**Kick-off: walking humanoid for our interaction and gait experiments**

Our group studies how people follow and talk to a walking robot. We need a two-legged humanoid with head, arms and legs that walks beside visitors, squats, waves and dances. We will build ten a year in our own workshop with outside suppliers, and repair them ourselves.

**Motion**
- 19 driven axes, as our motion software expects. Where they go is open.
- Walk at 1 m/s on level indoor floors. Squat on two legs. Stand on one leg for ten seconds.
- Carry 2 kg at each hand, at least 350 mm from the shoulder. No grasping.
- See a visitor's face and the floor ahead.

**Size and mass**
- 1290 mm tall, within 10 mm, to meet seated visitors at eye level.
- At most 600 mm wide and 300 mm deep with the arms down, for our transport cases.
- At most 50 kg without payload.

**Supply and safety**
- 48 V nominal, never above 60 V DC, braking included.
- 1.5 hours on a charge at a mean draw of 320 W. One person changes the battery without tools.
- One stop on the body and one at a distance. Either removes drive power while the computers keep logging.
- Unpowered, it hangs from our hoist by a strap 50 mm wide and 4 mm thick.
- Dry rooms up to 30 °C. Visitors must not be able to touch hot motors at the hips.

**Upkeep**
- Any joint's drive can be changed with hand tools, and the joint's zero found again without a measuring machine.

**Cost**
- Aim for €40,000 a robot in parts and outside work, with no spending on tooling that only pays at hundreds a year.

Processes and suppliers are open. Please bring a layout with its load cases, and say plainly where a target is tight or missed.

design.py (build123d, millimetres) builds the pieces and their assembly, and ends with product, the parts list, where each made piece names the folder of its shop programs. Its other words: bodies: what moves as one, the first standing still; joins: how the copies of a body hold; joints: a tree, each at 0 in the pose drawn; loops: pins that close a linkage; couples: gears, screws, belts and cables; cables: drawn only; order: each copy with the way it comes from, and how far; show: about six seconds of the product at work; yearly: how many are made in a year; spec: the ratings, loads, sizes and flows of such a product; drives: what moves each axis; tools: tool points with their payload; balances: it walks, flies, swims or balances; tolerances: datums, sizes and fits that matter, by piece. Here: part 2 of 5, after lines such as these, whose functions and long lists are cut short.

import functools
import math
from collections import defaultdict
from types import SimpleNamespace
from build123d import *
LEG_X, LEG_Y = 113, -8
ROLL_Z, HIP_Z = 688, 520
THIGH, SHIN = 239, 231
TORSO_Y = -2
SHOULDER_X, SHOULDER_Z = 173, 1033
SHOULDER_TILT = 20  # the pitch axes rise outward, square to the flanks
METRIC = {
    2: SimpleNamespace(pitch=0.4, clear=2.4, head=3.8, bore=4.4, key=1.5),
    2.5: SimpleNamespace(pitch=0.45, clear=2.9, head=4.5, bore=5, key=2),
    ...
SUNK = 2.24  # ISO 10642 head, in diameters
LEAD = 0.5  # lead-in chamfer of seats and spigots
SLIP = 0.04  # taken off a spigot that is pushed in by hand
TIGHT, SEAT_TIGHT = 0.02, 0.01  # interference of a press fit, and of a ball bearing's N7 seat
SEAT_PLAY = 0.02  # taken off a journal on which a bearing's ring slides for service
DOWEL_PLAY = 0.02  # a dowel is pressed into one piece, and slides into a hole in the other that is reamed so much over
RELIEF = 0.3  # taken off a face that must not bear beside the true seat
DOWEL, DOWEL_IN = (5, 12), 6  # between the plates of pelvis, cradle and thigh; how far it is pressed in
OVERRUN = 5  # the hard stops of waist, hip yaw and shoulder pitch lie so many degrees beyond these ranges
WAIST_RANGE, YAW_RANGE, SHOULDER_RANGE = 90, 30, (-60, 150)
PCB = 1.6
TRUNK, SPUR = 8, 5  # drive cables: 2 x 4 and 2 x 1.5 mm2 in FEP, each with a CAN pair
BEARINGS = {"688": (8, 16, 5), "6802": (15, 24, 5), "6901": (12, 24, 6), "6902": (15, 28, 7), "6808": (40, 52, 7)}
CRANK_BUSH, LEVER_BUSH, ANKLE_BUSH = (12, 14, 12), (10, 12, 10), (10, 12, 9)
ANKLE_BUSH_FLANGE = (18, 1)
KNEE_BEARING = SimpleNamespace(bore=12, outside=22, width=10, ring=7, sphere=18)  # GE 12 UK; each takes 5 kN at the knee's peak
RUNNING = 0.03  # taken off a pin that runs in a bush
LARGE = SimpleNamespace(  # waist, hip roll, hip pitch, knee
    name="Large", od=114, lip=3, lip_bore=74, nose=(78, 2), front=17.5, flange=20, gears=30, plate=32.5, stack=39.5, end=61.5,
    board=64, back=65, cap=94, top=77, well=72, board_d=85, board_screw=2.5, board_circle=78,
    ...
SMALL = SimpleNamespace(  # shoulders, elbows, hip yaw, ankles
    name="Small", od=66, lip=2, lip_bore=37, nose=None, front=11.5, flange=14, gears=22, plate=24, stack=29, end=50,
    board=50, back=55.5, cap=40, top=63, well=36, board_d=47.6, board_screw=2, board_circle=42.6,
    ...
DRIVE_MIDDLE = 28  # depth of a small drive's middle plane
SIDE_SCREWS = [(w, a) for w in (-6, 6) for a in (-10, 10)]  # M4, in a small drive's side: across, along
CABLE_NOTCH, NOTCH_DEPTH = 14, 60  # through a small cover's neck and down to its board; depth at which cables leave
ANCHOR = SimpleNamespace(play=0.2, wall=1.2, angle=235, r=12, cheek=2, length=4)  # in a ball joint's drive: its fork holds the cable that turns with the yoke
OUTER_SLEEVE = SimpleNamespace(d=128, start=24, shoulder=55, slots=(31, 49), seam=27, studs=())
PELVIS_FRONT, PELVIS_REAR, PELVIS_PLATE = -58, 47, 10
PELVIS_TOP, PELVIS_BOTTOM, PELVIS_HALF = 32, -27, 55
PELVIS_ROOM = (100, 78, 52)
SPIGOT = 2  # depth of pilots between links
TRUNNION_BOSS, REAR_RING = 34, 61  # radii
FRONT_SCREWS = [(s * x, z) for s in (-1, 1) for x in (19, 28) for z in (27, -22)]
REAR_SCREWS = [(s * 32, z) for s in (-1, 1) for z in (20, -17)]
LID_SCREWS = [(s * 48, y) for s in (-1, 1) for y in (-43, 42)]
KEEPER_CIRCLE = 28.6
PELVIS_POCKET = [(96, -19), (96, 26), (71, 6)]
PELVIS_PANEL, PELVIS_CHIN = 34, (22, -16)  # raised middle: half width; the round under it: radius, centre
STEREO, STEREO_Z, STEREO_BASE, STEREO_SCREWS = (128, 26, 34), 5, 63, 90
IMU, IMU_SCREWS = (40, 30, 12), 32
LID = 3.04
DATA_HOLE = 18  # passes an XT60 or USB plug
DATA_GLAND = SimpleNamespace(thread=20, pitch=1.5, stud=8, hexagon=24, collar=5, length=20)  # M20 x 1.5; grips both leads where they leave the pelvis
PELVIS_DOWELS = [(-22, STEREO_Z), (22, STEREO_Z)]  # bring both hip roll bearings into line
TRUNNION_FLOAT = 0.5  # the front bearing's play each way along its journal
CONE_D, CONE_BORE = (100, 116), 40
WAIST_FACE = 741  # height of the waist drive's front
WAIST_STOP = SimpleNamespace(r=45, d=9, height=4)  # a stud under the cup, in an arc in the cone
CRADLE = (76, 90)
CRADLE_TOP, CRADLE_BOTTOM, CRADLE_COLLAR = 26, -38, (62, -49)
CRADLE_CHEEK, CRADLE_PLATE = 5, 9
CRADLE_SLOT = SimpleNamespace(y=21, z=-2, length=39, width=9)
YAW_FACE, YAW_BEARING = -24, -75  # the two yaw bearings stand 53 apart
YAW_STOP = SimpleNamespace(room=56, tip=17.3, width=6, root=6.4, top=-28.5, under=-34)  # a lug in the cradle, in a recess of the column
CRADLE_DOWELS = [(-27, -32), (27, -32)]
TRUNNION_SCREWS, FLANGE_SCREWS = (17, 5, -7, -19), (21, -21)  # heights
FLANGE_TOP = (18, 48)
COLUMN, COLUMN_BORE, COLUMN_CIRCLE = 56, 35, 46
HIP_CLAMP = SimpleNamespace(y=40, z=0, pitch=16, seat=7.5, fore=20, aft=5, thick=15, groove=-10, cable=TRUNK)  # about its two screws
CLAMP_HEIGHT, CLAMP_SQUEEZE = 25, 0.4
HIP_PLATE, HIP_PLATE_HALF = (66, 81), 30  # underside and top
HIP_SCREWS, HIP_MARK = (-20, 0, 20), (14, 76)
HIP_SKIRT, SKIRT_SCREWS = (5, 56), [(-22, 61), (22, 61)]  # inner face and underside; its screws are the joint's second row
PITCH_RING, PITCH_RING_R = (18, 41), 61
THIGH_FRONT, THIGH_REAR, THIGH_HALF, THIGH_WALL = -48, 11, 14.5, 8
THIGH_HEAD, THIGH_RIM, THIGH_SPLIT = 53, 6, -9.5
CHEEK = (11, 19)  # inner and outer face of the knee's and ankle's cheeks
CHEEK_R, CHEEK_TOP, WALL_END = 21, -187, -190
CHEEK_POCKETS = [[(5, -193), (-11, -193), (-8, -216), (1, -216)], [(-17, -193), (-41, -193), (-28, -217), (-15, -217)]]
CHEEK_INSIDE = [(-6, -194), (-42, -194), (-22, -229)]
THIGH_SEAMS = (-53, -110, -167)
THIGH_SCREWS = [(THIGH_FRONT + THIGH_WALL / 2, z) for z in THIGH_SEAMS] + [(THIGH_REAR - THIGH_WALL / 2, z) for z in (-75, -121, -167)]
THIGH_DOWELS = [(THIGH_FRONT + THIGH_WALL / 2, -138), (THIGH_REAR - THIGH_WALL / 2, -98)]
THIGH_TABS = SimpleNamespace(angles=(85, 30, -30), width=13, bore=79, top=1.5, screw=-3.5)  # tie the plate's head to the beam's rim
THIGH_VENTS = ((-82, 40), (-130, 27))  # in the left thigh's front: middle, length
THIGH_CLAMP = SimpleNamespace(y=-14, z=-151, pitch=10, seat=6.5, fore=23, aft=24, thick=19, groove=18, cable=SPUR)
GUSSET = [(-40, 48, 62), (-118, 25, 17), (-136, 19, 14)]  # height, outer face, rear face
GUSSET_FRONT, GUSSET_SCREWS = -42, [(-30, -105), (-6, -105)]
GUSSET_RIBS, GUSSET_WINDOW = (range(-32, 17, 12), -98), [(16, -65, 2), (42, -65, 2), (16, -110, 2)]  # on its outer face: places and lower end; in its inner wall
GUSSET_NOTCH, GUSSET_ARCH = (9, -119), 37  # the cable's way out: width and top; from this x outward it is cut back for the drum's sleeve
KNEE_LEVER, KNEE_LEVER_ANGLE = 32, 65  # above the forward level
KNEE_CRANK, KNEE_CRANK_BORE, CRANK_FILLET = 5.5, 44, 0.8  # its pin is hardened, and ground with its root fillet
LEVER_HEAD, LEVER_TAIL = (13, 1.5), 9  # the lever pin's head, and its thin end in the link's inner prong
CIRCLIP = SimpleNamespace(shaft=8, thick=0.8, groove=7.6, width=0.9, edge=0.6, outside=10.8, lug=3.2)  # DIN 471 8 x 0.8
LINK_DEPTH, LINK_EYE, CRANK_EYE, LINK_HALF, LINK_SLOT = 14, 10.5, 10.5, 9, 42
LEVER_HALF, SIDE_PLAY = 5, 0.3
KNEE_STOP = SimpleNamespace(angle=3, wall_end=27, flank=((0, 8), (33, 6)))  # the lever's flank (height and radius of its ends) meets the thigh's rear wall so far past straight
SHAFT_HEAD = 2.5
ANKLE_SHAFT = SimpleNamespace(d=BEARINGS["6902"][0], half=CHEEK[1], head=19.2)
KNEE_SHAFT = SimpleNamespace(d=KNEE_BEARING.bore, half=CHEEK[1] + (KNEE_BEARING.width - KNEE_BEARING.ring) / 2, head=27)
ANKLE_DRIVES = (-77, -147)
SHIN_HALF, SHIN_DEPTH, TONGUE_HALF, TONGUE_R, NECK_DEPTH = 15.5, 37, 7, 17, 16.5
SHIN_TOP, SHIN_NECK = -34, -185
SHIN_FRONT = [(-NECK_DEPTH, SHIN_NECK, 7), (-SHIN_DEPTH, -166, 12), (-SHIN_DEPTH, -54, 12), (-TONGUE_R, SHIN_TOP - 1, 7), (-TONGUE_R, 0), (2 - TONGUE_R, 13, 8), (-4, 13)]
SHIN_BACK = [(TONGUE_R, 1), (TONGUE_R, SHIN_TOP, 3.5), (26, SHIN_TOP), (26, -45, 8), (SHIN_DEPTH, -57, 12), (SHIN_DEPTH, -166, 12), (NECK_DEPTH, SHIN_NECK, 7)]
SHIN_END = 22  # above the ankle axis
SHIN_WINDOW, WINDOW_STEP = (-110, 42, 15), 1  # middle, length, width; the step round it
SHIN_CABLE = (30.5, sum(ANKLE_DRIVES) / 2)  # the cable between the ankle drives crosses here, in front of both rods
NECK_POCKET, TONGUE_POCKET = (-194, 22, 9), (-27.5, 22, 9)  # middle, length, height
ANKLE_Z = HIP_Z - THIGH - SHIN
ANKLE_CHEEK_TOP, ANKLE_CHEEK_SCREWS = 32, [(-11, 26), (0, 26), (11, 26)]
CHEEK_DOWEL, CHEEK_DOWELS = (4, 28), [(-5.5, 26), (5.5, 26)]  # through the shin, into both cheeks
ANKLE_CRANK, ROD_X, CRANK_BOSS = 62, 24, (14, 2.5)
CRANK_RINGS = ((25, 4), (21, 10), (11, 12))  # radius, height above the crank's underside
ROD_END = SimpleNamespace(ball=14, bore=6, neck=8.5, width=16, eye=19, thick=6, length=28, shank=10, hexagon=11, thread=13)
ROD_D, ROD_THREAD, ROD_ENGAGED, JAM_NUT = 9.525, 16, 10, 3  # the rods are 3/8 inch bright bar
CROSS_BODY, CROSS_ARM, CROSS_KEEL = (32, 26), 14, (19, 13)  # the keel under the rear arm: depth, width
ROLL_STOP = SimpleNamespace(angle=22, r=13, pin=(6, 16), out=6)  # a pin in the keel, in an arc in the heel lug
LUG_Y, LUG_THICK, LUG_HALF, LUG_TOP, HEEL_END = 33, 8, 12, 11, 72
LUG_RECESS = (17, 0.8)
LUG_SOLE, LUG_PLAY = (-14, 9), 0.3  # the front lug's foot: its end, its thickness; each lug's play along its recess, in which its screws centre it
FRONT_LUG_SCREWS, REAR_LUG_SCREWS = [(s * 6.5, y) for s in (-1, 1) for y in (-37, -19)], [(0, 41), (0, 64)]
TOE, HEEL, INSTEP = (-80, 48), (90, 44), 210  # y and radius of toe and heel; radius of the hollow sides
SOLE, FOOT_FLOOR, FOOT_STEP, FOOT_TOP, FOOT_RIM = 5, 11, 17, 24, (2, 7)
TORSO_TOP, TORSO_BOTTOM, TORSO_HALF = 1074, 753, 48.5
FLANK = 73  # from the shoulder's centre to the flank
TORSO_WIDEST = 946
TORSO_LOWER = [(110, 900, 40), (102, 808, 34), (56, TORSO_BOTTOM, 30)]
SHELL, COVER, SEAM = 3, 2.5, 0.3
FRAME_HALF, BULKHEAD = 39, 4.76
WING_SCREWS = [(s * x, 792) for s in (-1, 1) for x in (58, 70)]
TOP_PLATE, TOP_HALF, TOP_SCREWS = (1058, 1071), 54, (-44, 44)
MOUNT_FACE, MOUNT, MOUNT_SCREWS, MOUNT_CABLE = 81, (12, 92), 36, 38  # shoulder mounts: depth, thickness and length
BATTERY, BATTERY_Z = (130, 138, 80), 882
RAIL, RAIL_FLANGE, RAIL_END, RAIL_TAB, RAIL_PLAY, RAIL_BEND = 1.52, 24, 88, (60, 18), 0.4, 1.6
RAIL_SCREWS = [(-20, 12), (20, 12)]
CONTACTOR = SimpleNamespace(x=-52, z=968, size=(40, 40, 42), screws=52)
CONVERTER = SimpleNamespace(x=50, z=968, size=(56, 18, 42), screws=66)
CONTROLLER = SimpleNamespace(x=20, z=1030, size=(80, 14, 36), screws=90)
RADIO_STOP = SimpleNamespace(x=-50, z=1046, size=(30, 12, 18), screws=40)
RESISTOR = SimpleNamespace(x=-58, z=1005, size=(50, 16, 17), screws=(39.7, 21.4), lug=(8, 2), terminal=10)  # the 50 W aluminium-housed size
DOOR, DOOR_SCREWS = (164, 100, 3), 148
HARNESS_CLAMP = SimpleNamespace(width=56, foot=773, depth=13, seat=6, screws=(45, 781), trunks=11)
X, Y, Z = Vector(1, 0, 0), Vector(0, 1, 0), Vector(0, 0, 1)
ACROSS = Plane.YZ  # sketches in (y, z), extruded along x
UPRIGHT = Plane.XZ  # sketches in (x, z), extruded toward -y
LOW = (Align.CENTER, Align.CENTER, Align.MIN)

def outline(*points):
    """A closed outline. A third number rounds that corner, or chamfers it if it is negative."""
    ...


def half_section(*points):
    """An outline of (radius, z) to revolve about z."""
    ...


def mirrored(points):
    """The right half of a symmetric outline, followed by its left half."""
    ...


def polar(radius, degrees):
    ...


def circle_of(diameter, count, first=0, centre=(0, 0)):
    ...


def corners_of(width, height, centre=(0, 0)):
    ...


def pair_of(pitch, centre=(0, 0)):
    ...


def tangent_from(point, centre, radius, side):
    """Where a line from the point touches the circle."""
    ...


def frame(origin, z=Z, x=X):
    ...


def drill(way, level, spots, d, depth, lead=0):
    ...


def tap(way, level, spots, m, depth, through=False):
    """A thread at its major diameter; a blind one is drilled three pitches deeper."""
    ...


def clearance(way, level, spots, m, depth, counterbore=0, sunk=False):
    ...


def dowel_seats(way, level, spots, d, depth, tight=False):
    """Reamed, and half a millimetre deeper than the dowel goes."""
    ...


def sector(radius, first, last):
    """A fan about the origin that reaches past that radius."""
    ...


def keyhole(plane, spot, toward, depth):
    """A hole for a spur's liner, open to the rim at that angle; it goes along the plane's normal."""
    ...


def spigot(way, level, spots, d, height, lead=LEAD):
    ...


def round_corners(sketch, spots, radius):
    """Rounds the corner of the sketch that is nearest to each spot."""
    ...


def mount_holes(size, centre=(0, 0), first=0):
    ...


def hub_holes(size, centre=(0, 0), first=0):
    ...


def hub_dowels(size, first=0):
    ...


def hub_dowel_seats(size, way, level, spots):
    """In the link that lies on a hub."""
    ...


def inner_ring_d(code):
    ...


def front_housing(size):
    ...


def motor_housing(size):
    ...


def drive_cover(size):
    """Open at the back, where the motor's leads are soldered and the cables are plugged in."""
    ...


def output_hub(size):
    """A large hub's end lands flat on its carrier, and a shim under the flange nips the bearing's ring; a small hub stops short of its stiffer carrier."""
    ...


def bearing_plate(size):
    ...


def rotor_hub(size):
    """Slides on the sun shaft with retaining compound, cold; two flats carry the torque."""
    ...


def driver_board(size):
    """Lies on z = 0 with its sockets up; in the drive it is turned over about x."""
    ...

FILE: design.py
def make_cable_anchor():
    """Lines the well of a ball joint's drive. Its foot lies under the idler's bearing and roofs the cores that come from the band; its fork holds the other cable behind the plug."""
    a, floor, seat = ANCHOR, SMALL.board + PCB + ANCHOR.play, SMALL.top - BEARINGS["6808"][2] - ANCHOR.play
    outside, width, gap = SMALL.well - 2 * a.play, CABLE_NOTCH - 2 * a.play, SPUR - CLAMP_SQUEEZE
    with BuildPart() as anchor:
        with Locations((0, 0, -floor)):
            Box(SMALL.od / 2 - 1, width, seat - floor, align=(Align.MAX, Align.CENTER, Align.MAX))
        with BuildSketch(Plane.XY.offset(-seat)):
            Rectangle(SMALL.cap, width, align=(Align.MAX, Align.CENTER))
            Circle(SMALL.cap / 2 - a.play, mode=Mode.INTERSECT)
            Circle(outside / 2)
        extrude(amount=seat - SMALL.top)
        drill(Z, -floor, [(0, 0)], outside - 2 * a.wall, SMALL.top)
        with Locations((0, 0, -floor)):
            Box(SMALL.od, width - 2 * a.wall, seat - floor - a.wall, align=(Align.MAX, Align.CENTER, Align.MAX), mode=Mode.SUBTRACT)
        with BuildSketch(Plane.XY.offset(-seat)):
            with PolarLocations(a.r - gap / 2 - a.cheek, 1, a.angle):
                Rectangle(outside / 2, a.length, align=(Align.MIN, Align.CENTER))
            Circle(outside / 2 - a.wall / 2, mode=Mode.INTERSECT)
        extrude(amount=seat - SMALL.top)
        with BuildSketch(Plane((*polar(a.r, a.angle), -SMALL.top), x_dir=Z, z_dir=polar(1, a.angle + 90))):
            SlotCenterToCenter(2 * (SMALL.top - NOTCH_DEPTH), gap)
        extrude(amount=a.length / 2, both=True, mode=Mode.SUBTRACT)
    return anchor.part


def make_large_front_housing():
    return front_housing(LARGE)


def make_small_front_housing():
    return front_housing(SMALL)


def make_large_motor_housing():
    return motor_housing(LARGE)


def make_small_motor_housing():
    return motor_housing(SMALL)


def make_large_cover():
    return drive_cover(LARGE)


def make_small_cover():
    return drive_cover(SMALL)


def make_large_output_hub():
    return output_hub(LARGE)


def make_small_output_hub():
    return output_hub(SMALL)


def make_large_bearing_plate():
    return bearing_plate(LARGE)


def make_small_bearing_plate():
    return bearing_plate(SMALL)


def make_large_rotor_hub():
    return rotor_hub(LARGE)


def make_small_rotor_hub():
    return rotor_hub(SMALL)


def make_large_driver_board():
    return driver_board(LARGE)


def make_small_driver_board():
    return driver_board(SMALL)


# ---------------------------------------------------------------- Pelvis and hips
HIPS = pair_of(2 * LEG_X)
ROLL_HUB = CRADLE[1] / 2 + 5  # y of the roll drives' hub faces
WAIST_ON_PELVIS = (0, TORSO_Y - LEG_Y)
TRUNNION_END = PELVIS_FRONT - TRUNNION_FLOAT


def keeper_holes(side):
    return circle_of(KEEPER_CIRCLE, 3, 0 if side > 0 else 180, (side * LEG_X, 0))


def make_pelvis_block():
    front, rear, height = PELVIS_FRONT + PELVIS_PLATE - SPIGOT, PELVIS_REAR + SPIGOT, PELVIS_TOP - PELVIS_BOTTOM
    with BuildPart() as block:
        with Locations((0, (front + rear) / 2, PELVIS_BOTTOM)):
            Box(2 * PELVIS_HALF - 0.1, rear - front, height, align=LOW)
        with BuildSketch(Plane.XY.offset(PELVIS_BOTTOM)):
            RectangleRounded(*PELVIS_ROOM[:2], 14)
        extrude(amount=PELVIS_ROOM[2], mode=Mode.SUBTRACT)
        drill(Z, PELVIS_TOP, [WAIST_ON_PELVIS], CONE_BORE + 6, height, lead=LEAD)
        clearance(Z, PELVIS_TOP, hub_holes(LARGE, WAIST_ON_PELVIS), 5, height - PELVIS_ROOM[2])
        tap(-Y, front, FRONT_SCREWS, 4, 7.5)
        tap(Y, rear, REAR_SCREWS, 6, rear - PELVIS_ROOM[1] / 2, through=True)
        tap(-Z, PELVIS_BOTTOM, LID_SCREWS, 3, 7)
        drill(-Y, front, [(0, STEREO_Z)], DATA_HOLE, rear - front)
        for way, face in ((-Y, front), (Y, rear)):
            dowel_seats(way, face, PELVIS_DOWELS, DOWEL[0], DOWEL_IN, tight=True)
    return block.part


def make_pelvis_front_plate():
    back, (chin, chin_z) = PELVIS_FRONT + PELVIS_PLATE, PELVIS_CHIN
    waist = (72, -13)
    touch = tangent_from(waist, (LEG_X, 0), TRUNNION_BOSS, 1)
    with BuildPart() as plate:
        with BuildSketch(UPRIGHT.offset(-back)) as face:
            add(outline(*mirrored([(LEG_X, TRUNNION_BOSS), (LEG_X, 0), touch, (*waist, 4), (66, -11, 4), (66, PELVIS_BOTTOM)])))
            with Locations(*HIPS):
                Circle(TRUNNION_BOSS)
            with Locations((0, chin_z)):
                Circle(chin)
            round_corners(face, pair_of(2 * chin - 6, (0, PELVIS_BOTTOM)), 6)
        extrude(amount=PELVIS_PLATE)
        with BuildSketch(UPRIGHT.offset(-PELVIS_FRONT)):
            for side in (-1, 1):
                add(outline(*((side * x, z, 3.5) for x, z in PELVIS_POCKET)))
        extrude(amount=-6, mode=Mode.SUBTRACT)
        with Locations(*((s * x, PELVIS_FRONT, 0) for s in (-1, 1) for x in (PELVIS_PANEL, 66))):
            Box(2, 1.2, 80, mode=Mode.SUBTRACT)  # seams
        with Locations((0, back, 0)):
            Box(2 * PELVIS_HALF, 2 * SPIGOT, 80, mode=Mode.SUBTRACT)
        _, outside, width = BEARINGS["6901"]
        drill(-Y, PELVIS_FRONT, HIPS, outside - SEAT_TIGHT, width, lead=0.3)
        drill(-Y, PELVIS_FRONT, HIPS, outside - 3, PELVIS_PLATE)
        tap(-Y, PELVIS_FRONT, keeper_holes(1) + keeper_holes(-1), 3, PELVIS_PLATE, through=True)
        clearance(-Y, PELVIS_FRONT, FRONT_SCREWS, 4, PELVIS_PLATE, counterbore=4)
        clearance(Y, back - SPIGOT, pair_of(STEREO_SCREWS, (0, STEREO_Z)), 4, PELVIS_PLATE, sunk=True)
        drill(-Y, PELVIS_FRONT, [(0, STEREO_Z)], DATA_HOLE, PELVIS_PLATE)
        dowel_seats(Y, back - SPIGOT, PELVIS_DOWELS, DOWEL[0], PELVIS_PLATE)
    return plate.part


def make_pelvis_rear_plate():
    back = PELVIS_REAR + PELVIS_PLATE
    with BuildPart() as plate:
        with BuildSketch(UPRIGHT.offset(-back)) as face:
            with Locations((0, (PELVIS_TOP + PELVIS_BOTTOM) / 2)):
                Rectangle(2 * LEG_X, PELVIS_TOP - PELVIS_BOTTOM)
            with Locations(*HIPS):
                Circle(REAR_RING)
            round_corners(face, [(s * 60, z) for s in (-1, 1) for z in (PELVIS_TOP, PELVIS_BOTTOM)], 10)
        extrude(amount=PELVIS_PLATE)
        with Locations((0, PELVIS_REAR, 0)):
            Box(2 * PELVIS_HALF, 2 * SPIGOT, 2 * REAR_RING, mode=Mode.SUBTRACT)
        drill(Y, back, HIPS, LARGE.od + 0.4, back - ROLL_HUB - LARGE.hub_up)
        drill(Y, ROLL_HUB + LARGE.hub_up, HIPS, LARGE.nose[0], PELVIS_PLATE, lead=LEAD)
        clearance(-Y, PELVIS_REAR, [spot for hip in HIPS for spot in mount_holes(LARGE, hip, 30)], 5, PELVIS_PLATE, sunk=True)
        clearance(Y, back, REAR_SCREWS, 6, PELVIS_PLATE)
        tap(Y, back, [(0, STEREO_Z)], DATA_GLAND.thread, PELVIS_PLATE, through=True)
        dowel_seats(-Y, PELVIS_REAR + SPIGOT, PELVIS_DOWELS, DOWEL[0], PELVIS_PLATE)
    return plate.part


def make_pelvis_lid():
    with BuildPart() as lid:
        with BuildSketch():
            RectangleRounded(2 * PELVIS_HALF - 2, 2 * PELVIS_REAR - 0.6, 4)
        extrude(amount=LID)
        clearance(Z, LID, LID_SCREWS, 3, LID)
        tap(Z, LID, pair_of(IMU_SCREWS), 3, LID, through=True)
    return lid.part


def make_waist_cone():
    """From the pelvis block, z = 0, up to the waist drive's hub."""
    hub = WAIST_FACE - LARGE.hub_up - ROLL_Z - PELVIS_TOP
    bottom, top = (d / 2 for d in CONE_D)
    pilot, boss = (CONE_BORE + 6 - SLIP) / 2, LARGE.nose[0] / 2 - 0.5
    with BuildPart() as cone:
        revolve(half_section((CONE_BORE / 2, -SPIGOT), (pilot, -SPIGOT, -LEAD), (pilot, 0), (bottom, 0), (bottom, 2), (top, hub - 3), (top, hub - 1), (boss, hub - 1), (boss, hub + SPIGOT),
                             (LARGE.hub / 2, hub + SPIGOT, -LEAD), (LARGE.hub / 2, hub), (CONE_BORE / 2, hub)), Axis.Z)
        clearance(Z, hub, hub_holes(LARGE), 5, hub)
        hub_dowel_seats(LARGE, Z, hub, hub_dowels(LARGE))
        with BuildSketch(Plane.XY.offset(hub)):
            SlotArc(Edge.make_circle(WAIST_STOP.r, start_angle=-WAIST_RANGE - OVERRUN, end_angle=WAIST_RANGE + OVERRUN), WAIST_STOP.d + 0.6)
        extrude(amount=-WAIST_STOP.height - 0.5, mode=Mode.SUBTRACT)
    return cone.part


SLEEVE_FOOT = YAW_BEARING - 1
CRADLE_END = CRADLE[1] / 2 - CRADLE_PLATE
CRADLE_SEAM = CRADLE[1] / 2 - CRADLE_PLATE / 2  # y of the screws of the two end plates
YAW_SCREWS = [(w, YAW_FACE + DRIVE_MIDDLE + a) for w, a in SIDE_SCREWS]


def clamp_holes(clamp):
    return [(clamp.y, clamp.z + s * clamp.pitch / 2) for s in (-1, 1)]


def yaw_lug(tip):
    return outline(*mirrored([(YAW_STOP.width / 2, YAW_STOP.room), (YAW_STOP.width / 2, tip, 1.7)]))


def hip_cradle():
    """The left one: the yaw drive is screwed through the outer side, and the column's second bearing sits at the foot of the sleeve."""
    (width, depth), (collar, collar_end), slot, stop = CRADLE, CRADLE_COLLAR, CRADLE_SLOT, YAW_STOP
    with BuildPart() as cradle:
        with Locations((0, -RELIEF / 2, CRADLE_BOTTOM)):  # the cheeks end short of the roll flange's disc
            Box(width, depth - RELIEF, CRADLE_TOP - CRADLE_BOTTOM, align=LOW)
        spigot(-Z, CRADLE_BOTTOM, [(0, 0)], collar, CRADLE_BOTTOM - collar_end)
        spigot(-Z, collar_end, [(0, 0)], COLUMN, collar_end - SLEEVE_FOOT, 0)
        with Locations((0, -depth / 2, 0), (0, depth / 2, 0)):
            Box(width - 2 * CRADLE_CHEEK, 2 * CRADLE_PLATE, 100, mode=Mode.SUBTRACT)
        drill(Z, CRADLE_TOP, [(0, 0)], SMALL.od, CRADLE_TOP - YAW_FACE, lead=LEAD)
        drill(Z, YAW_FACE, [(0, 0)], stop.room, YAW_FACE - stop.top)
        with BuildSketch(Plane.XY.offset(stop.top)):
            Circle(stop.room / 2)
            add(yaw_lug(stop.tip), mode=Mode.SUBTRACT)
            offset(amount=-stop.root)
            offset(amount=stop.root)
        extrude(amount=stop.under - stop.top, mode=Mode.SUBTRACT)
        drill(-Z, SLEEVE_FOOT, [(0, 0)], BEARINGS["6808"][1] - 3, stop.under - SLEEVE_FOOT)
        drill(-Z, SLEEVE_FOOT, [(0, 0)], BEARINGS["6808"][1] - SEAT_TIGHT, YAW_BEARING + BEARINGS["6808"][2] - SLEEVE_FOOT, lead=LEAD)
        for side in (-1, 1):
            with BuildSketch(ACROSS.offset(side * width / 2)):
                with Locations((-slot.y, slot.z), (slot.y, slot.z)):
                    SlotOverall(slot.length, slot.width, rotation=90)
                with Locations((depth / 2, 0)):  # the heads of two hub screws reach into the cheeks
                    SlotOverall(2 * CRADLE_PLATE + 3, 10)
            extrude(amount=-side * 18, mode=Mode.SUBTRACT)
            clearance(X * side, side * width / 2, [(-CRADLE_SEAM, z) for z in TRUNNION_SCREWS], 3, CRADLE_CHEEK, sunk=True)
            clearance(X * side, side * width / 2, [(CRADLE_SEAM, z) for z in FLANGE_SCREWS], 5, CRADLE_CHEEK)
            dowel_seats(Y * side, side * CRADLE_END, CRADLE_DOWELS, DOWEL[0], DOWEL_IN, tight=True)
        clearance(X, width / 2, YAW_SCREWS, 4, 8, sunk=True)
        tap(X, width / 2, clamp_holes(HIP_CLAMP), 3, CRADLE_CHEEK, through=True)
    return cradle.part


def make_left_cradle():
    return hip_cradle()


def make_right_cradle():
    return mirror(hip_cradle(), Plane.YZ)


def make_trunnion_plate():
    half, front = CRADLE[0] / 2 - CRADLE_CHEEK - SLIP / 2, -CRADLE[1] / 2
    bore, _, width = BEARINGS["6901"]
    with BuildPart() as plate:
        with Locations((0, -CRADLE_SEAM, CRADLE_BOTTOM)):
            Box(2 * half, CRADLE_PLATE, CRADLE_TOP - CRADLE_BOTTOM, align=LOW)
        spigot(-Y, front, [(0, 0)], inner_ring_d("6901"), front - PELVIS_FRONT - width - TRUNNION_FLOAT, 0)
        spigot(-Y, front, [(0, 0)], bore - SEAT_PLAY, front - TRUNNION_END)
        tap(-Y, TRUNNION_END, [(0, 0)], 6, 12)
        dowel_seats(Y, -CRADLE_END, CRADLE_DOWELS, DOWEL[0], DOWEL[1] - DOWEL_IN)
        for side in (-1, 1):
            tap(X * side, side * half, [(-CRADLE_SEAM, z) for z in TRUNNION_SCREWS], 3, 8)
    return plate.part


def make_roll_flange():
    half, back = CRADLE[0] / 2 - CRADLE_CHEEK - SLIP / 2, CRADLE[1] / 2
    with BuildPart() as flange:
        extrude(UPRIGHT.offset(-back) * outline(*mirrored([FLANGE_TOP, (half, CRADLE_TOP + 2), (half, CRADLE_BOTTOM)])), CRADLE_PLATE)
        spigot(Y, back, [(0, 0)], LARGE.nose[0] - 2, ROLL_HUB + SPIGOT - back, 0)
        drill(Y, ROLL_HUB + SPIGOT, [(0, 0)], LARGE.hub, SPIGOT, lead=LEAD)
        drill(Y, ROLL_HUB, [(0, 0)], 36, ROLL_HUB - back + CRADLE_PLATE)
        clearance(-Y, back - CRADLE_PLATE, hub_holes(LARGE), 5, ROLL_HUB - back + CRADLE_PLATE, counterbore=CRADLE_PLATE)  # all six heads bear on the disc, which is whole under them
        hub_dowel_seats(LARGE, Y, ROLL_HUB, hub_dowels(LARGE))
        dowel_seats(-Y, CRADLE_END, CRADLE_DOWELS, DOWEL[0], DOWEL[1] - DOWEL_IN)
        for side in (-1, 1):
            tap(X * side, side * half, [(CRADLE_SEAM, z) for z in FLANGE_SCREWS], 5, 8.5)
    return flange.part


COLUMN_FOOT = HIP_Z + HIP_PLATE[1] - ROLL_Z
COLUMN_WEB = YAW_FACE - SMALL.hub_up - 11


def make_yaw_column():
    r, journal, hub = COLUMN / 2, BEARINGS["6808"][0] / 2, YAW_FACE - SMALL.hub_up
    pilot, top = journal - SLIP / 2, SLEEVE_FOOT - 1
    swing, floor = YAW_RANGE + OVERRUN, YAW_STOP.tip - 0.3
    with BuildPart() as column:
        revolve(half_section((COLUMN_BORE / 2, COLUMN_FOOT - SPIGOT), (pilot, COLUMN_FOOT - SPIGOT, -LEAD), (pilot, COLUMN_FOOT), (r, COLUMN_FOOT, -LEAD), (r, top, -LEAD), (journal + 2, top),
                             (journal + 2, YAW_BEARING), (journal - SEAT_PLAY / 2, YAW_BEARING), (journal - SEAT_PLAY / 2, hub + SPIGOT, -LEAD), (SMALL.hub / 2, hub + SPIGOT, -LEAD), (SMALL.hub / 2, hub), (8, hub), (8, COLUMN_WEB),
                             (COLUMN_BORE / 2, COLUMN_WEB)), Axis.Z)
        clearance(Z, hub, hub_holes(SMALL), 3, hub - COLUMN_WEB)
        hub_dowel_seats(SMALL, Z, hub, [(x, -y) for x, y in hub_dowels(SMALL)])
        tap(-Z, COLUMN_FOOT, circle_of(COLUMN_CIRCLE, 6, 30), 4, YAW_BEARING - COLUMN_FOOT, through=True)
        with BuildSketch(Plane.XY.offset(YAW_STOP.under - 0.5)):  # all that the cradle's lug sweeps
            add(sector(journal, 90 - swing, 90 + swing))
            Circle(floor, mode=Mode.SUBTRACT)
            add([Rot(Z=s * swing) * yaw_lug(floor) for s in (-1, 1)])
        extrude(amount=-YAW_STOP.under, mode=Mode.SUBTRACT)
    return column.part


def hip_plate(end, skirt):
    """Its end and its skirt both bear on the pitch ring, each under a row of screws."""
    low, high = HIP_PLATE
    with BuildPart() as plate:
        with BuildSketch(Plane.XY.offset(low)):
            Circle(HIP_PLATE_HALF)
            Rectangle(end, 2 * HIP_PLATE_HALF, align=(Align.MIN, Align.CENTER))
        extrude(amount=high - low)
        with Locations((HIP_SKIRT[0], 0, HIP_SKIRT[1])):
            Box(skirt - HIP_SKIRT[0], 2 * HIP_PLATE_HALF, low - HIP_SKIRT[1], align=(Align.MIN, Align.CENTER, Align.MIN))
        tap(X, PITCH_RING[0], SKIRT_SCREWS, 5, PITCH_RING[0] - HIP_SKIRT[0], through=True)
        drill(-Z, HIP_SKIRT[1], circle_of(COLUMN_CIRCLE, 6, 30), METRIC[4].bore, low - HIP_SKIRT[1])
        drill(Z, high, [(0, 0)], BEARINGS["6808"][0], SPIGOT + 0.5, lead=LEAD)
        clearance(-Z, low, circle_of(COLUMN_CIRCLE, 6, 30), 4, high - low, counterbore=4.5)
        tap(X, HIP_PLATE_HALF, [(y, (low + high) / 2) for y in HIP_SCREWS], 5, 11.5)
        for side in (-1, 1):
            drill(Y * side, side * HIP_PLATE_HALF, [HIP_MARK], 4, 5)
    return plate.part


def make_hip_plate():
    return hip_plate(HIP_PLATE_HALF, PITCH_RING[0])


PITCH_FACE, SKIRT_SUNK = PITCH_RING[0] + LARGE.hub_up, 9


def make_pitch_ring():
    (inner, outer), (low, high) = PITCH_RING, HIP_PLATE
    with BuildPart() as ring:
        with BuildSketch(ACROSS.offset(inner)) as face:
            Circle(PITCH_RING_R)
            Rectangle(2 * HIP_PLATE_HALF, high, align=(Align.CENTER, Align.MIN))
            round_corners(face, pair_of(2 * HIP_PLATE_HALF, (0, 53)), 10)
        extrude(amount=outer - inner)
        with Locations((HIP_PLATE_HALF, 0, low)):
            Box(outer, 2 * PITCH_RING_R, high, align=(Align.MAX, Align.CENTER, Align.MIN), mode=Mode.SUBTRACT)  # seat of the hip plate
        drill(X, outer, [(0, 0)], LARGE.od + 0.4, outer - PITCH_FACE, lead=LEAD)
        drill(X, PITCH_FACE, [(0, 0)], LARGE.nose[0], LARGE.hub_up, lead=LEAD)
        clearance(-X, inner, mount_holes(LARGE), 5, LARGE.hub_up, sunk=True)
        clearance(X, outer, [(y, (low + high) / 2) for y in HIP_SCREWS], 5, outer - HIP_PLATE_HALF, counterbore=5.2)
        clearance(X, outer, SKIRT_SCREWS, 5, outer - inner, counterbore=SKIRT_SUNK)
    return ring.part


def cable_clamp(form):
    """Stands on z = 0, with the groove along x; it is shallower than the cable, which the screws squeeze."""
    with BuildPart() as clamp:
        with Locations((0, (form.aft - form.fore) / 2, 0)):
            Box(CLAMP_HEIGHT, form.fore + form.aft, form.thick, align=LOW)
        fillet(clamp.edges().filter_by(Axis.X).group_by(Axis.Z)[-1], 3)
        with BuildSketch(ACROSS):
            with Locations((form.groove, 0)):
                SlotOverall(2 * (form.cable - CLAMP_SQUEEZE), form.cable, rotation=90)
        extrude(amount=CLAMP_HEIGHT, both=True, mode=Mode.SUBTRACT)
        clearance(Z, form.thick, pair_of(form.pitch), 3, form.thick, counterbore=form.thick - form.seat)
    return clamp.part


def make_hip_clamp():
    return cable_clamp(HIP_CLAMP)

def make_thigh_clamp():
    c = THIGH_CLAMP
    with BuildPart() as clamp:
        add(cable_clamp(c))
        drill(-Y, -c.fore, pair_of(c.pitch, (0, c.seat)), 3.5, 4)
        with Locations((0, c.pitch, c.thick)):
            Box(CLAMP_HEIGHT, 1.5, 1.6, mode=Mode.SUBTRACT)  # seam
    return clamp.part


# ---------------------------------------------------------------- Thigh and knee
KNEE = (0, -THIGH)
LEVER_PIN = polar(KNEE_LEVER, 180 - KNEE_LEVER_ANGLE)


def thigh_side():
    front, rear = (THIGH_FRONT, CHEEK_TOP), (THIGH_REAR, -THIGH)
    with BuildSketch() as side:
        Circle(THIGH_HEAD)
        add(outline((THIGH_FRONT, 0), front, tangent_from(front, KNEE, CHEEK_R, 1), KNEE, rear, (THIGH_REAR, 0)))
        with Locations(KNEE):
            Circle(CHEEK_R)
        round_corners(side, [(THIGH_FRONT, -22), (THIGH_REAR, -52), (THIGH_REAR, 18 - THIGH)], 10)
    return side.sketch


def knee_cheek(side):
    """Thickens a thigh half into a cheek, with its pockets and the bearing's seat."""
    inner, outer, step = side * CHEEK[0], side * CHEEK[1], CHEEK[1] - THIGH_HALF
    extrude(UPRIGHT * outline((side * THIGH_HALF, CHEEK_TOP + step), (outer, CHEEK_TOP), (outer, -THIGH - 30), (side * 30, -THIGH - 30), (side * 30, -60), (side * THIGH_HALF, -60)), 60, both=True, mode=Mode.SUBTRACT)
    extrude(UPRIGHT * outline((inner, WALL_END), (inner, -THIGH - 30), (-inner, -THIGH - 30), (-inner, WALL_END)), 60, both=True, mode=Mode.SUBTRACT)
    for pocket in CHEEK_POCKETS:
        extrude(ACROSS.offset(outer) * outline(*((*corner, 2.5) for corner in pocket)), -side * 3, mode=Mode.SUBTRACT)
    extrude(ACROSS.offset(inner) * outline(*((*corner, 4.2) for corner in CHEEK_INSIDE)), side * 1.5, X, mode=Mode.SUBTRACT)
    bearing_seat(side, KNEE, KNEE_BEARING.outside, KNEE_BEARING.ring, 1.5)


def bearing_seat(side, centre, outside, width, shoulder):
    drill(X * side, side * CHEEK[1], [centre], outside - SEAT_TIGHT, width, lead=LEAD)
    drill(X * side, side * CHEEK[1], [centre], outside - 2 * shoulder, CHEEK[1] - CHEEK[0])


def rim_places(side=1):
    """Where screws go through the rim of the thigh's head, toward its centre."""
    return [frame((side * THIGH_TABS.screw, *polar(THIGH_HEAD, a)), (0, *polar(1, a))) for a in THIGH_TABS.angles]


@functools.cache
def thigh_beam(vents):
    """The left one: a tray that is bolted to the pitch hub and holds the knee's crank and link."""
    inside = (THIGH_FRONT + THIGH_WALL, THIGH_REAR - THIGH_WALL)
    with BuildPart() as beam:
        extrude(ACROSS.offset(THIGH_SPLIT) * thigh_side(), CHEEK[1] - THIGH_SPLIT)
        with Locations((THIGH_HALF, 0, 0)):
            Box(10, 130, 130, align=(Align.MIN, Align.CENTER, Align.CENTER), mode=Mode.SUBTRACT)
        knee_cheek(1)
        with BuildSketch(ACROSS.offset(THIGH_SPLIT)):
            Circle(THIGH_HEAD - THIGH_RIM)
            add(outline((inside[0], 0), (inside[0], WALL_END), (inside[1], WALL_END), (inside[1], 0)))
        extrude(amount=CHEEK[0] - THIGH_SPLIT, mode=Mode.SUBTRACT)
        with Locations((THIGH_SPLIT, inside[1], WALL_END)):  # the rear wall runs on as the knee's stop, straight and folded
            Box(CHEEK[0] - THIGH_SPLIT, THIGH_WALL, WALL_END + THIGH - KNEE_STOP.wall_end, align=(Align.MIN, Align.MIN, Align.MAX))
        with Locations(*rim_places()):
            drill(Z, 0, [(0, 0)], METRIC[4].clear, THIGH_RIM + 1, lead=(SUNK * 4 - METRIC[4].clear) / 2 + 0.2)
        spigot(X, THIGH_HALF, [(0, 0)], LARGE.nose[0] - 1, PITCH_RING[0] + 1.5 - THIGH_HALF, 0)
        drill(X, PITCH_RING[0] + 1.5, [(0, 0)], LARGE.hub, 1.5, lead=LEAD)
        drill(X, PITCH_RING[0], [(0, 0)], KNEE_CRANK_BORE, PITCH_RING[0] - CHEEK[0])
        clearance(-X, CHEEK[0], hub_holes(LARGE), 5, PITCH_RING[0] - CHEEK[0], sunk=True)
        dowel_seats(X, PITCH_RING[0], hub_dowels(LARGE), LARGE.hub_dowel[0], PITCH_RING[0] - CHEEK[0])
        tap(-X, THIGH_SPLIT, THIGH_SCREWS, 4, 11)
        drill(-X, THIGH_SPLIT, THIGH_DOWELS, DOWEL[0] - TIGHT, 8, lead=0.3)
        tap(X, THIGH_HALF, GUSSET_SCREWS + clamp_holes(THIGH_CLAMP), 3, THIGH_HALF - CHEEK[0], through=True)
        with Locations(*((0, THIGH_FRONT, z) for z in THIGH_SEAMS)):
            Box(4 * THIGH_HALF, 0.8, 2, mode=Mode.SUBTRACT)
        if vents:
            with BuildSketch(UPRIGHT.offset(-THIGH_FRONT)):
                for z, length in vents:
                    with Locations((2, z)):
                        SlotOverall(length, 4.5, rotation=90)
            extrude(amount=-THIGH_WALL, mode=Mode.SUBTRACT)
    return beam.part


@functools.cache
def thigh_plate():
    """The left one: closes the beam on the inside of the leg, and carries the knee drive."""
    with BuildPart() as plate:
        extrude(ACROSS.offset(-CHEEK[1]) * thigh_side(), CHEEK[1] + THIGH_SPLIT)
        with Locations((-THIGH_HALF, 0, 0)):
            Box(10, 130, 130, align=(Align.MAX, Align.CENTER, Align.CENTER), mode=Mode.SUBTRACT)
        knee_cheek(-1)
        with BuildSketch(ACROSS.offset(THIGH_SPLIT)):
            for angle in THIGH_TABS.angles:
                with Locations(polar(THIGH_HEAD - THIGH_RIM, angle)):
                    Rectangle(THIGH_HEAD / 2, THIGH_TABS.width, rotation=angle)
            Circle(THIGH_HEAD - THIGH_RIM - SLIP, mode=Mode.INTERSECT)
            Circle(THIGH_TABS.bore / 2, mode=Mode.SUBTRACT)
        extrude(amount=THIGH_TABS.top - THIGH_SPLIT)
        with Locations(*rim_places()):
            tap(Z, 0, [(0, 0)], 4, THIGH_HEAD - THIGH_TABS.bore / 2 + 1, through=True)
        drill(-X, -THIGH_HALF, [(0, 0)], LARGE.nose[0], THIGH_HALF + THIGH_SPLIT, lead=LEAD)
        clearance(X, THIGH_SPLIT, mount_holes(LARGE), 5, THIGH_HALF + THIGH_SPLIT, sunk=True)
        with BuildSketch(ACROSS.offset(-THIGH_HALF)):
            with Locations(*((y + math.copysign(4, y), z) for y, z in THIGH_SCREWS)):
                SlotCenterToCenter(8, METRIC[4].bore)
        extrude(amount=2.5, mode=Mode.SUBTRACT)
        clearance(-X, -THIGH_HALF, THIGH_SCREWS, 4, THIGH_HALF + THIGH_SPLIT)
        drill(X, THIGH_SPLIT, THIGH_DOWELS, DOWEL[0] + DOWEL_PLAY, THIGH_HALF + THIGH_SPLIT, lead=0.3)
        drill(-X, -THIGH_HALF, clamp_holes(THIGH_CLAMP), 3.4, THIGH_HALF + THIGH_SPLIT)
    return plate.part


def make_left_thigh_beam():
    return thigh_beam(THIGH_VENTS)


def make_right_thigh_beam():
    return mirror(thigh_beam(()), Plane.YZ)


def make_left_thigh_plate():
    return thigh_plate()


def make_right_thigh_plate():
    return mirror(thigh_plate(), Plane.YZ)


def gusset_body(wall):
    return [Plane.XY.offset(z + wall * (k == 2)) * outline((wall - THIGH_HALF, GUSSET_FRONT + wall, 2), (x - wall, GUSSET_FRONT + wall, 2), (x - wall, y - wall * 1.2, 2), (wall - THIGH_HALF, y - wall * 1.2, 2))
            for k, (z, x, y) in enumerate(GUSSET)]


@functools.cache
def gusset():
    """The left one: fairs the drums into the thigh, and leads the leg's cable down its outside."""
    with BuildPart() as ribs:
        loft([Pos(1, 0) * section for section in gusset_body(0)], ruled=True)
        with BuildSketch(ACROSS):
            with Locations(*((y, GUSSET_RIBS[1]) for y in GUSSET_RIBS[0])):
                Rectangle(2, 50, align=(Align.CENTER, Align.MIN))
        extrude(amount=60, mode=Mode.INTERSECT)
    with BuildPart() as part:
        loft(gusset_body(0), ruled=True)
        add(ribs.part)
        loft(gusset_body(2), ruled=True, mode=Mode.SUBTRACT)
        spigot(X, THIGH_HALF, GUSSET_SCREWS, 10, 12, 0)
        with Locations((THIGH_HALF, THIGH_REAR + SEAM, 0)):
            Box(60, 80, 400, align=(Align.MAX, Align.MAX, Align.CENTER), mode=Mode.SUBTRACT)
        extrude(ACROSS * outline(*GUSSET_WINDOW), 2 * THIGH_HALF, -X, mode=Mode.SUBTRACT)
        drill(X, 60, [(0, 0)], 2 * PITCH_RING_R + 3, 120)
        drill(X, 60, [(0, 0)], OUTER_SLEEVE.d + 3, 60 - GUSSET_ARCH)
        clearance(X, 40, GUSSET_SCREWS, 3, 40 - THIGH_HALF, counterbore=40 - THIGH_HALF - 6.5)
        with BuildSketch(ACROSS):
            with Locations((THIGH_CLAMP.y + THIGH_CLAMP.groove, GUSSET[-1][0])):
                SlotOverall(2 * (GUSSET_NOTCH[1] - GUSSET[-1][0]), GUSSET_NOTCH[0], rotation=90)
        extrude(amount=GUSSET[0][1], mode=Mode.SUBTRACT)
    return part.part


def make_left_gusset():
    return gusset()


def make_right_gusset():
    return mirror(gusset(), Plane.YZ)


CRANK_PIN, CRANK_PIN_END = CRANK_BUSH[0] - RUNNING, LINK_HALF - THIGH_SPLIT + 1


def make_knee_crank():
    """Lies on the knee hub, z = 0; its pin stands on +x."""
    rim, r, foot = LARGE.nose[0] / 2 - 0.5, CRANK_PIN / 2, CRANK_PIN / 2 + CRANK_FILLET
    with BuildPart() as crank:
        revolve(half_section((KNEE_CRANK_BORE / 2, 0), (LARGE.hub / 2, 0), (LARGE.hub / 2, -SPIGOT, -LEAD), (rim, -SPIGOT), (rim, KNEE_CRANK), (KNEE_CRANK_BORE / 2, KNEE_CRANK)), Axis.Z)
        revolve(Pos(KNEE_LEVER, 0) * half_section((0, 1), (foot, 1), (foot, KNEE_CRANK), (r, KNEE_CRANK, CRANK_FILLET), (r, CRANK_PIN_END, -LEAD), (0, CRANK_PIN_END)), Axis((KNEE_LEVER, 0, 0), Z))
        Cylinder(rim, 3 * CRANK_PIN_END, mode=Mode.INTERSECT)
        clearance(Z, KNEE_CRANK, hub_holes(LARGE, first=30), 5, KNEE_CRANK, sunk=True)
        drill(Z, KNEE_CRANK, hub_dowels(LARGE, first=30), LARGE.hub_dowel[0] + DOWEL_PLAY, KNEE_CRANK)
    return crank.part


LINK_INNER = THIGH_SPLIT + KNEE_CRANK + SIDE_PLAY


def make_knee_link():
    """The crank's pin is the origin; the forked end hangs below it."""
    with BuildPart() as link:
        with BuildSketch(ACROSS.offset(-LINK_HALF)) as side:
            Rectangle(LINK_DEPTH, THIGH, align=(Align.CENTER, Align.MAX))
            Circle(CRANK_EYE)
            with Locations(KNEE):
                Circle(LINK_EYE)
            round_corners(side, corners_of(LINK_DEPTH, THIGH - 13, (0, -THIGH / 2)), 12)
        extrude(amount=2 * LINK_HALF)
        with Locations((LINK_INNER, 0, LINK_SLOT + 12 - THIGH)):
            Box(LINK_HALF, 3 * LINK_EYE, THIGH, align=(Align.MAX, Align.CENTER, Align.MIN), mode=Mode.SUBTRACT)
        with BuildSketch(UPRIGHT):
            with Locations((0, -THIGH)):
                SlotCenterToCenter(2 * LINK_SLOT - 2 * LEVER_HALF, 2 * (LEVER_HALF + SIDE_PLAY), rotation=90)
        extrude(amount=2 * LINK_EYE, both=True, mode=Mode.SUBTRACT)
        drill(X, LINK_HALF, [(0, 0)], CRANK_BUSH[1], 2 * LINK_HALF, lead=LEAD)
        drill(X, LINK_HALF, [KNEE], LEVER_BUSH[0], LINK_HALF, lead=0.3)
        drill(X, 0, [KNEE], LEVER_TAIL, LINK_HALF)
    return link.part


def lever_pin_seats():
    """What is ground: pressed into both prongs of the link, and running free in the bush between them."""
    tail, r, press, prong = (LEVER_TAIL + RUNNING) / 2, (LEVER_BUSH[0] - RUNNING) / 2, (LEVER_BUSH[0] + RUNNING) / 2, LEVER_HALF + SIDE_PLAY
    return [(tail - 0.2, -LINK_HALF), (tail, 0.2 - LINK_HALF), (tail, -LEVER_HALF), (r, -LEVER_HALF), (r, prong), (press, prong), (press, LINK_HALF)]


def lever_pin(seats):
    """Its head lies on the outer prong, its circlip on the inner."""
    c, (head, height) = CIRCLIP, LEVER_HEAD
    groove, end = -LINK_HALF - c.width, -LINK_HALF - c.width - c.edge
    with BuildPart() as pin:
        revolve(half_section((0, end), (c.shaft / 2, end), (c.shaft / 2, groove), (c.groove / 2, groove), (c.groove / 2, -LINK_HALF), *seats,
                             (head / 2, LINK_HALF), (head / 2, LINK_HALF + height, -LEAD), (0, LINK_HALF + height)), Axis.Z)
    return pin.part


def make_lever_pin():
    return lever_pin(lever_pin_seats())


def pivot_shaft(form):
    """z = 0 is the leg's middle."""
    r, half, head = (form.d - SEAT_PLAY) / 2, form.half, form.head / 2
    with BuildPart() as shaft:
        revolve(half_section((0, half + SHAFT_HEAD), (head, half + SHAFT_HEAD, -1), (head, half), (r, half), (r, 1.5 - half, -LEAD), (0, 1.5 - half)), Axis.Z)
        tap(-Z, 1.5 - half, [(0, 0)], 5, 12)
        drill(Z, half + SHAFT_HEAD, circle_of(12, 2), 2.5, 2)  # for a pin spanner
    return shaft.part


def make_joint_shaft():
    return pivot_shaft(ANKLE_SHAFT)


def make_knee_shaft():
    return pivot_shaft(KNEE_SHAFT)


def pivot_cap(form):
    r, head = form.d / 2 - 0.05, form.head / 2
    with BuildPart() as cap:
        revolve(half_section((0, SHAFT_HEAD), (head, SHAFT_HEAD, -1), (head, 0), (r, 0), (r, -1.2, -0.3), (0, -1.2)), Axis.Z)
        clearance(Z, SHAFT_HEAD, [(0, 0)], 5, SHAFT_HEAD + 1.2, sunk=True)
    return cap.part


def make_shaft_cap():
    return pivot_cap(ANKLE_SHAFT)


def make_knee_cap():
    return pivot_cap(KNEE_SHAFT)


# ---------------------------------------------------------------- Shin, ankle and foot
BOSS_HALF = CHEEK[1] - BEARINGS["6902"][2]  # the cross reaches its bearings' inner rings
KNEE_BOSS = KNEE_SHAFT.half - KNEE_BEARING.width  # and so does the shin


def shin_screws(z):
    return [(a, z + w) for w, a in SIDE_SCREWS]


def make_shin():
    end, (cos, sin) = SHIN_END - SHIN, polar(1, KNEE_STOP.angle)
    with BuildPart() as shin:
        extrude(ACROSS * outline((-NECK_DEPTH, end, 3), *SHIN_FRONT, *SHIN_BACK, (NECK_DEPTH, end, 3)), SHIN_HALF, both=True)
        for side in (-1, 1):  # thinned to a tongue for the knee, and a neck for the ankle's cheeks
            with Locations((side * (TONGUE_HALF + 10), 0, SHIN_TOP + 40), (side * (CHEEK[0] + 10), 0, SHIN_NECK - 40)):
                Box(20, 4 * SHIN_DEPTH, 80, mode=Mode.SUBTRACT)
        with BuildSketch(ACROSS):  # the lever, thin enough for the link's fork
            with BuildLine():
                CenterArc(LEVER_PIN, LINK_EYE - 0.5, 0, 360)
                for height, radius in KNEE_STOP.flank:
                    CenterArc(((THIGH_REAR - THIGH_WALL - radius - height * sin) / cos, height), radius, 0, 360)
            make_hull()
        extrude(amount=LEVER_HALF, both=True)
        fillet(shin.edges().filter_by(Axis.X).sort_by_distance((0, THIGH_REAR - THIGH_WALL, LINK_EYE))[0], 3)
        for side in (-1, 1):
            spigot(X * side, 0, [(0, 0)], KNEE_BEARING.bore + 5, KNEE_BOSS, 0.3)
            for half, (z, length, height) in ((CHEEK[0], NECK_POCKET), (TONGUE_HALF, TONGUE_POCKET)):
                with BuildSketch(ACROSS.offset(side * half)):
                    with Locations((0, z)):
                        RectangleRounded(length, height, 3.3)
                extrude(amount=-side * 3, mode=Mode.SUBTRACT)
            drill(X * side, side * SHIN_HALF, [(0, z) for z in ANKLE_DRIVES], SMALL.od, SHIN_HALF, lead=LEAD)
        drill(X, KNEE_BOSS, [(0, 0)], KNEE_BEARING.bore, 2 * KNEE_BOSS)
        drill(X, CHEEK[0], [(y, z - SHIN) for y, z in CHEEK_DOWELS], CHEEK_DOWEL[0] - TIGHT, 2 * CHEEK[0], lead=0.3)
        drill(X, LEVER_HALF, [LEVER_PIN], LEVER_BUSH[1], 2 * LEVER_HALF, lead=0.3)
        tap(X, CHEEK[0], [(y, z - SHIN) for y, z in ANKLE_CHEEK_SCREWS], 4, 2 * CHEEK[0], through=True)
        with BuildSketch(UPRIGHT.offset(SHIN_DEPTH)):
            with Locations((0, SHIN_WINDOW[0])):
                SlotOverall(*SHIN_WINDOW[1:], rotation=90)
        extrude(amount=-20, mode=Mode.SUBTRACT)
        with BuildSketch(UPRIGHT.offset(SHIN_DEPTH)):
            with Locations((0, SHIN_WINDOW[0])):
                SlotOverall(*(size + 2 * WINDOW_STEP for size in SHIN_WINDOW[1:]), rotation=90)
        extrude(amount=-WINDOW_STEP, mode=Mode.SUBTRACT)
        keyhole(ACROSS.offset(-SHIN_HALF), SHIN_CABLE, 0, 2 * SHIN_HALF)
        for z in ANKLE_DRIVES:
            clearance(-Y, -SHIN_DEPTH, shin_screws(z), 4, 6, sunk=True)
    return shin.part


def make_ankle_cheek():
    with BuildPart() as cheek:
        with BuildSketch(ACROSS.offset(CHEEK[0])):
            Circle(CHEEK_R)
            add(outline((-CHEEK_R, 0), (CHEEK_R, 0), (CHEEK_R, ANKLE_CHEEK_TOP - 9, 6), (14, ANKLE_CHEEK_TOP, 6), (-14, ANKLE_CHEEK_TOP, 6), (-CHEEK_R, ANKLE_CHEEK_TOP - 9, 6)))
        extrude(amount=CHEEK[1] - CHEEK[0])
        bearing_seat(1, (0, 0), *BEARINGS["6902"][1:], 2)
        dowel_seats(-X, CHEEK[0], CHEEK_DOWELS, CHEEK_DOWEL[0], CHEEK_DOWEL[1] / 2 - CHEEK[0])
        clearance(X, CHEEK[1], ANKLE_CHEEK_SCREWS, 4, CHEEK[1] - CHEEK[0], counterbore=4)
    return cheek.part


CROSS_SHOULDER = LUG_Y - ANKLE_BUSH_FLANGE[1] - 0.05


def make_ankle_cross():
    """Its journals lie along z, the ankle's roll axis; the pitch shaft goes through along x, and the keel hangs toward +y."""
    (body, length), journal, (keel, width), end = CROSS_BODY, (ANKLE_BUSH[0] - RUNNING) / 2, CROSS_KEEL, LUG_Y + LUG_THICK
    front = [(0, -end), (journal, -end, -LEAD), (journal, -CROSS_SHOULDER), (CROSS_ARM / 2, -CROSS_SHOULDER), (CROSS_ARM / 2, -length / 2), (body / 2, -length / 2, -1)]
    rear = [(body / 2, length / 2), (keel, length / 2), (keel, CROSS_SHOULDER), (journal, CROSS_SHOULDER), (journal, end, -LEAD), (0, end)]
    with BuildPart() as cross:
        revolve(half_section(*front, *rear), Axis.Z)
        Box(2 * CHEEK[0] - 1, 2 * body, 4 * LUG_Y, mode=Mode.INTERSECT)
        extrude(ACROSS * outline((-CROSS_ARM / 2, length / 2, 5), (-CROSS_ARM / 2, end), (-body, end), (-body, length / 2)), body, both=True, mode=Mode.SUBTRACT)
        for side in (-1, 1):
            with Locations((side * (width + body) / 2, 0, length / 2)):
                Box(body, 2 * body, end, align=LOW, mode=Mode.SUBTRACT)
            spigot(X * side, 0, [(0, 0)], inner_ring_d("6902") - 0.2, BOSS_HALF, 0.3)
            drill(Z * side, side * end, [(0, 0)], 3.3, 3)  # centre holes
        drill(X, BOSS_HALF, [(0, 0)], BEARINGS["6902"][0], 2 * BOSS_HALF)
        dowel_seats(Z, CROSS_SHOULDER, [(0, ROLL_STOP.r)], ROLL_STOP.pin[0], ROLL_STOP.pin[1] - ROLL_STOP.out, tight=True)
    return cross.part


LUG_FOOT = FOOT_FLOOR - 1.5 - ANKLE_Z


def make_front_lug():
    with BuildPart() as lug:
        with BuildSketch(UPRIGHT.offset(LUG_Y)):
            Circle(LUG_HALF)
            Rectangle(2 * LUG_HALF, -LUG_FOOT, align=(Align.CENTER, Align.MAX))
        extrude(amount=LUG_THICK)
        with Locations((0, -LUG_Y, LUG_FOOT)):
            Box(2 * LUG_HALF, LUG_SOLE[0] + LUG_Y, LUG_SOLE[1], align=(Align.CENTER, Align.MIN, Align.MIN))
        drill(Y, -LUG_Y, [(0, 0)], ANKLE_BUSH[1], LUG_THICK, lead=LEAD)
        drill(-Y, -LUG_Y - LUG_THICK, [(0, 0)], *LUG_RECESS)
        for x, y in FRONT_LUG_SCREWS:
            tap(-Z, LUG_FOOT, [(x, y)], 4, LUG_SOLE[1], through=y > -LUG_Y)
    return lug.part


def make_heel_lug():
    stud = ROD_X - ROD_END.width / 2
    with BuildPart() as lug:
        extrude(ACROSS * outline((LUG_Y, LUG_FOOT), (HEEL_END, LUG_FOOT), (HEEL_END, LUG_TOP, 10), (LUG_Y, LUG_TOP)), LUG_HALF, both=True)
        for side in (-1, 1):
            spigot(X * side, 0, [(ANKLE_CRANK, 0)], 10, stud)
        tap(X, stud, [(ANKLE_CRANK, 0)], 6, 2 * stud, through=True)
        drill(-Y, LUG_Y, [(0, 0)], ANKLE_BUSH[1], LUG_THICK + 4, lead=LEAD)
        with BuildSketch(UPRIGHT.offset(-LUG_Y)):
            SlotArc(Edge.make_circle(ROLL_STOP.r, start_angle=270 - ROLL_STOP.angle, end_angle=270 + ROLL_STOP.angle), ROLL_STOP.pin[0] + 0.2)
        extrude(amount=-ROLL_STOP.out, mode=Mode.SUBTRACT)
        tap(-Z, LUG_FOOT, REAR_LUG_SCREWS, 5, 13)
        drill(X, LUG_HALF, [((LUG_Y + HEEL_END) / 2, -19)], 13, 2 * LUG_HALF)
    return lug.part


def footprint(by=0.0):
    """Toe and heel rounds, joined by hollow arcs that touch both."""
    (toe_y, toe_r), (heel_y, heel_r) = TOE, HEEL
    a, b, length = toe_r + INSTEP, heel_r + INSTEP, heel_y - toe_y
    along = (a * a - b * b + length * length) / (2 * length)
    centre = Vector(math.sqrt(a * a - along * along), toe_y + along)
    toe, heel = (centre + (Vector(0, y) - centre).normalized() * (INSTEP + by) for y in (toe_y, heel_y))
    other = lambda p: Vector(-p.X, p.Y)
    with BuildSketch() as shape:
        with BuildLine():
            ThreePointArc(other(toe), (0, toe_y - toe_r + by), toe)
            ThreePointArc(toe, centre - X * (INSTEP + by), heel)
            ThreePointArc(heel, (0, heel_y + heel_r - by), other(heel))
            ThreePointArc(other(heel), other(centre - X * (INSTEP + by)), other(toe))
        make_face()
    return shape.sketch


def make_foot():
    with BuildPart() as foot:
        extrude(Plane.XY.offset(SOLE) * footprint(), FOOT_STEP - SOLE, Z)
        extrude(Plane.XY.offset(FOOT_STEP) * footprint(FOOT_RIM[0]), FOOT_TOP - FOOT_STEP, Z)
        extrude(Plane.XY.offset(FOOT_FLOOR) * footprint(FOOT_RIM[1]), FOOT_TOP, Z, mode=Mode.SUBTRACT)
        with BuildSketch(Plane.XY.offset(ANKLE_Z + LUG_FOOT)):
            for start, end in ((-LUG_Y - LUG_THICK, LUG_SOLE[0]), (LUG_Y, HEEL_END)):
                with Locations((0, (start + end) / 2)):
                    RectangleRounded(2 * LUG_HALF + 8, end - start + LUG_PLAY, 3.5)
        extrude(amount=FOOT_TOP, mode=Mode.SUBTRACT)
        clearance(-Z, SOLE, FRONT_LUG_SCREWS, 4, FOOT_FLOOR - SOLE, sunk=True)
        clearance(-Z, SOLE, REAR_LUG_SCREWS, 5, FOOT_FLOOR - SOLE, sunk=True)
    return foot.part


def make_sole():
    with BuildPart() as sole:
        extrude(footprint(), SOLE, Z)
        drill(Z, SOLE, FRONT_LUG_SCREWS, 10, SOLE)
        drill(Z, SOLE, REAR_LUG_SCREWS, 12, SOLE)
    return sole.part


CRANK_UNDER = SMALL.hub_up - 1  # the crank's skirt reaches this far down over the hub


def make_ankle_crank():
    """Lies on its hub, z = 0; the rod hangs under the end on +x."""
    (skirt, skirt_top), (body, body_top), (boss, boss_top) = ((r, z - CRANK_UNDER) for r, z in CRANK_RINGS)
    with BuildPart() as crank:
        with BuildSketch():
            with BuildLine():
                CenterArc((0, 0), body, 0, 360)
                CenterArc((ANKLE_CRANK, 0), 8, 0, 360)
            make_hull()
        extrude(amount=body_top)
        spigot(Z, -CRANK_UNDER, [(0, 0)], 2 * skirt, skirt_top + CRANK_UNDER + 2, 0)
        spigot(Z, body_top, [(0, 0)], 2 * boss, boss_top - body_top)
        drill(-Z, -CRANK_UNDER, [(0, 0)], SMALL.hub, CRANK_UNDER, lead=LEAD)
        drill(Z, boss_top, [(0, 0)], 9, boss_top)
        clearance(Z, body_top, hub_holes(SMALL), 3, body_top, counterbore=body_top - 3)
        hub_dowel_seats(SMALL, -Z, 0, hub_dowels(SMALL))
        spigot(Z, body_top, [(ANKLE_CRANK, 0)], *CRANK_BOSS)
        tap(Z, body_top + CRANK_BOSS[1], [(ANKLE_CRANK, 0)], 6, body_top + CRANK_BOSS[1], through=True)
    return crank.part


def ankle_rod(drive_z):
    """Between two rod ends; z = 0 is the lower ball's centre."""
    low = ROD_END.length - ROD_ENGAGED
    high = SHIN + drive_z - low
    with BuildPart() as rod:
        revolve(half_section((0, low), (3, low, -0.7), (3, low + ROD_THREAD), (ROD_D / 2, low + ROD_THREAD, -LEAD), (ROD_D / 2, high - ROD_THREAD, -LEAD), (3, high - ROD_THREAD), (3, high, -0.7), (0, high)), Axis.Z)
    return rod.part


def make_long_rod():
    return ankle_rod(ANKLE_DRIVES[0])


def make_short_rod():
    return ankle_rod(ANKLE_DRIVES[1])


# ---------------------------------------------------------------- Torso
def flank_x(z):
    tilt = math.radians(SHOULDER_TILT)
    return SHOULDER_X - (FLANK - (SHOULDER_Z - z) * math.sin(tilt)) / math.cos(tilt)


def shoulder_plane(side):
    """At the ball's centre: z outward along the pitch axis, x down the flank."""
    (c, s) = polar(1, SHOULDER_TILT)
    return Plane((side * SHOULDER_X, 0, SHOULDER_Z), x_dir=(side * s, 0, -c), z_dir=(side * c, 0, s))


TORSO = mirrored([(flank_x(TORSO_TOP), TORSO_TOP, 28), (flank_x(TORSO_WIDEST), TORSO_WIDEST, 34), *TORSO_LOWER])
FRAME_OUT = FRAME_HALF + BULKHEAD
FRAME_SCREWS = [*WING_SCREWS, *((x, sum(TOP_PLATE) / 2) for x in TOP_SCREWS),
                *((p.X, p.Z) for side in (-1, 1) for p in (shoulder_plane(side).from_local_coords((t * MOUNT_SCREWS, 0, -MOUNT_FACE - MOUNT[0] / 2)) for t in (-1, 1)))]
RAIL_WIDTH, RAIL_SPAN = BATTERY[0] + 2 * RAIL_PLAY + 2 * RAIL, BATTERY[2] + 2 * RAIL_PLAY + 2 * RAIL
RAIL_HOLES = [(x, BATTERY_Z + s * (RAIL_SPAN / 2 + z)) for x, z in RAIL_SCREWS for s in (-1, 1)]
DOOR_HOLES, HARNESS_SCREWS = pair_of(DOOR_SCREWS, (0, BATTERY_Z)), pair_of(HARNESS_CLAMP.screws[0], (0, HARNESS_CLAMP.screws[1]))
REAR_UNITS = {"Contactor": CONTACTOR, "Converter": CONVERTER, "Controller": CONTROLLER, "Radio stop": RADIO_STOP}


def resistor_holes(centre=(0, 0)):
    return corners_of(*RESISTOR.screws, centre)[1:3]
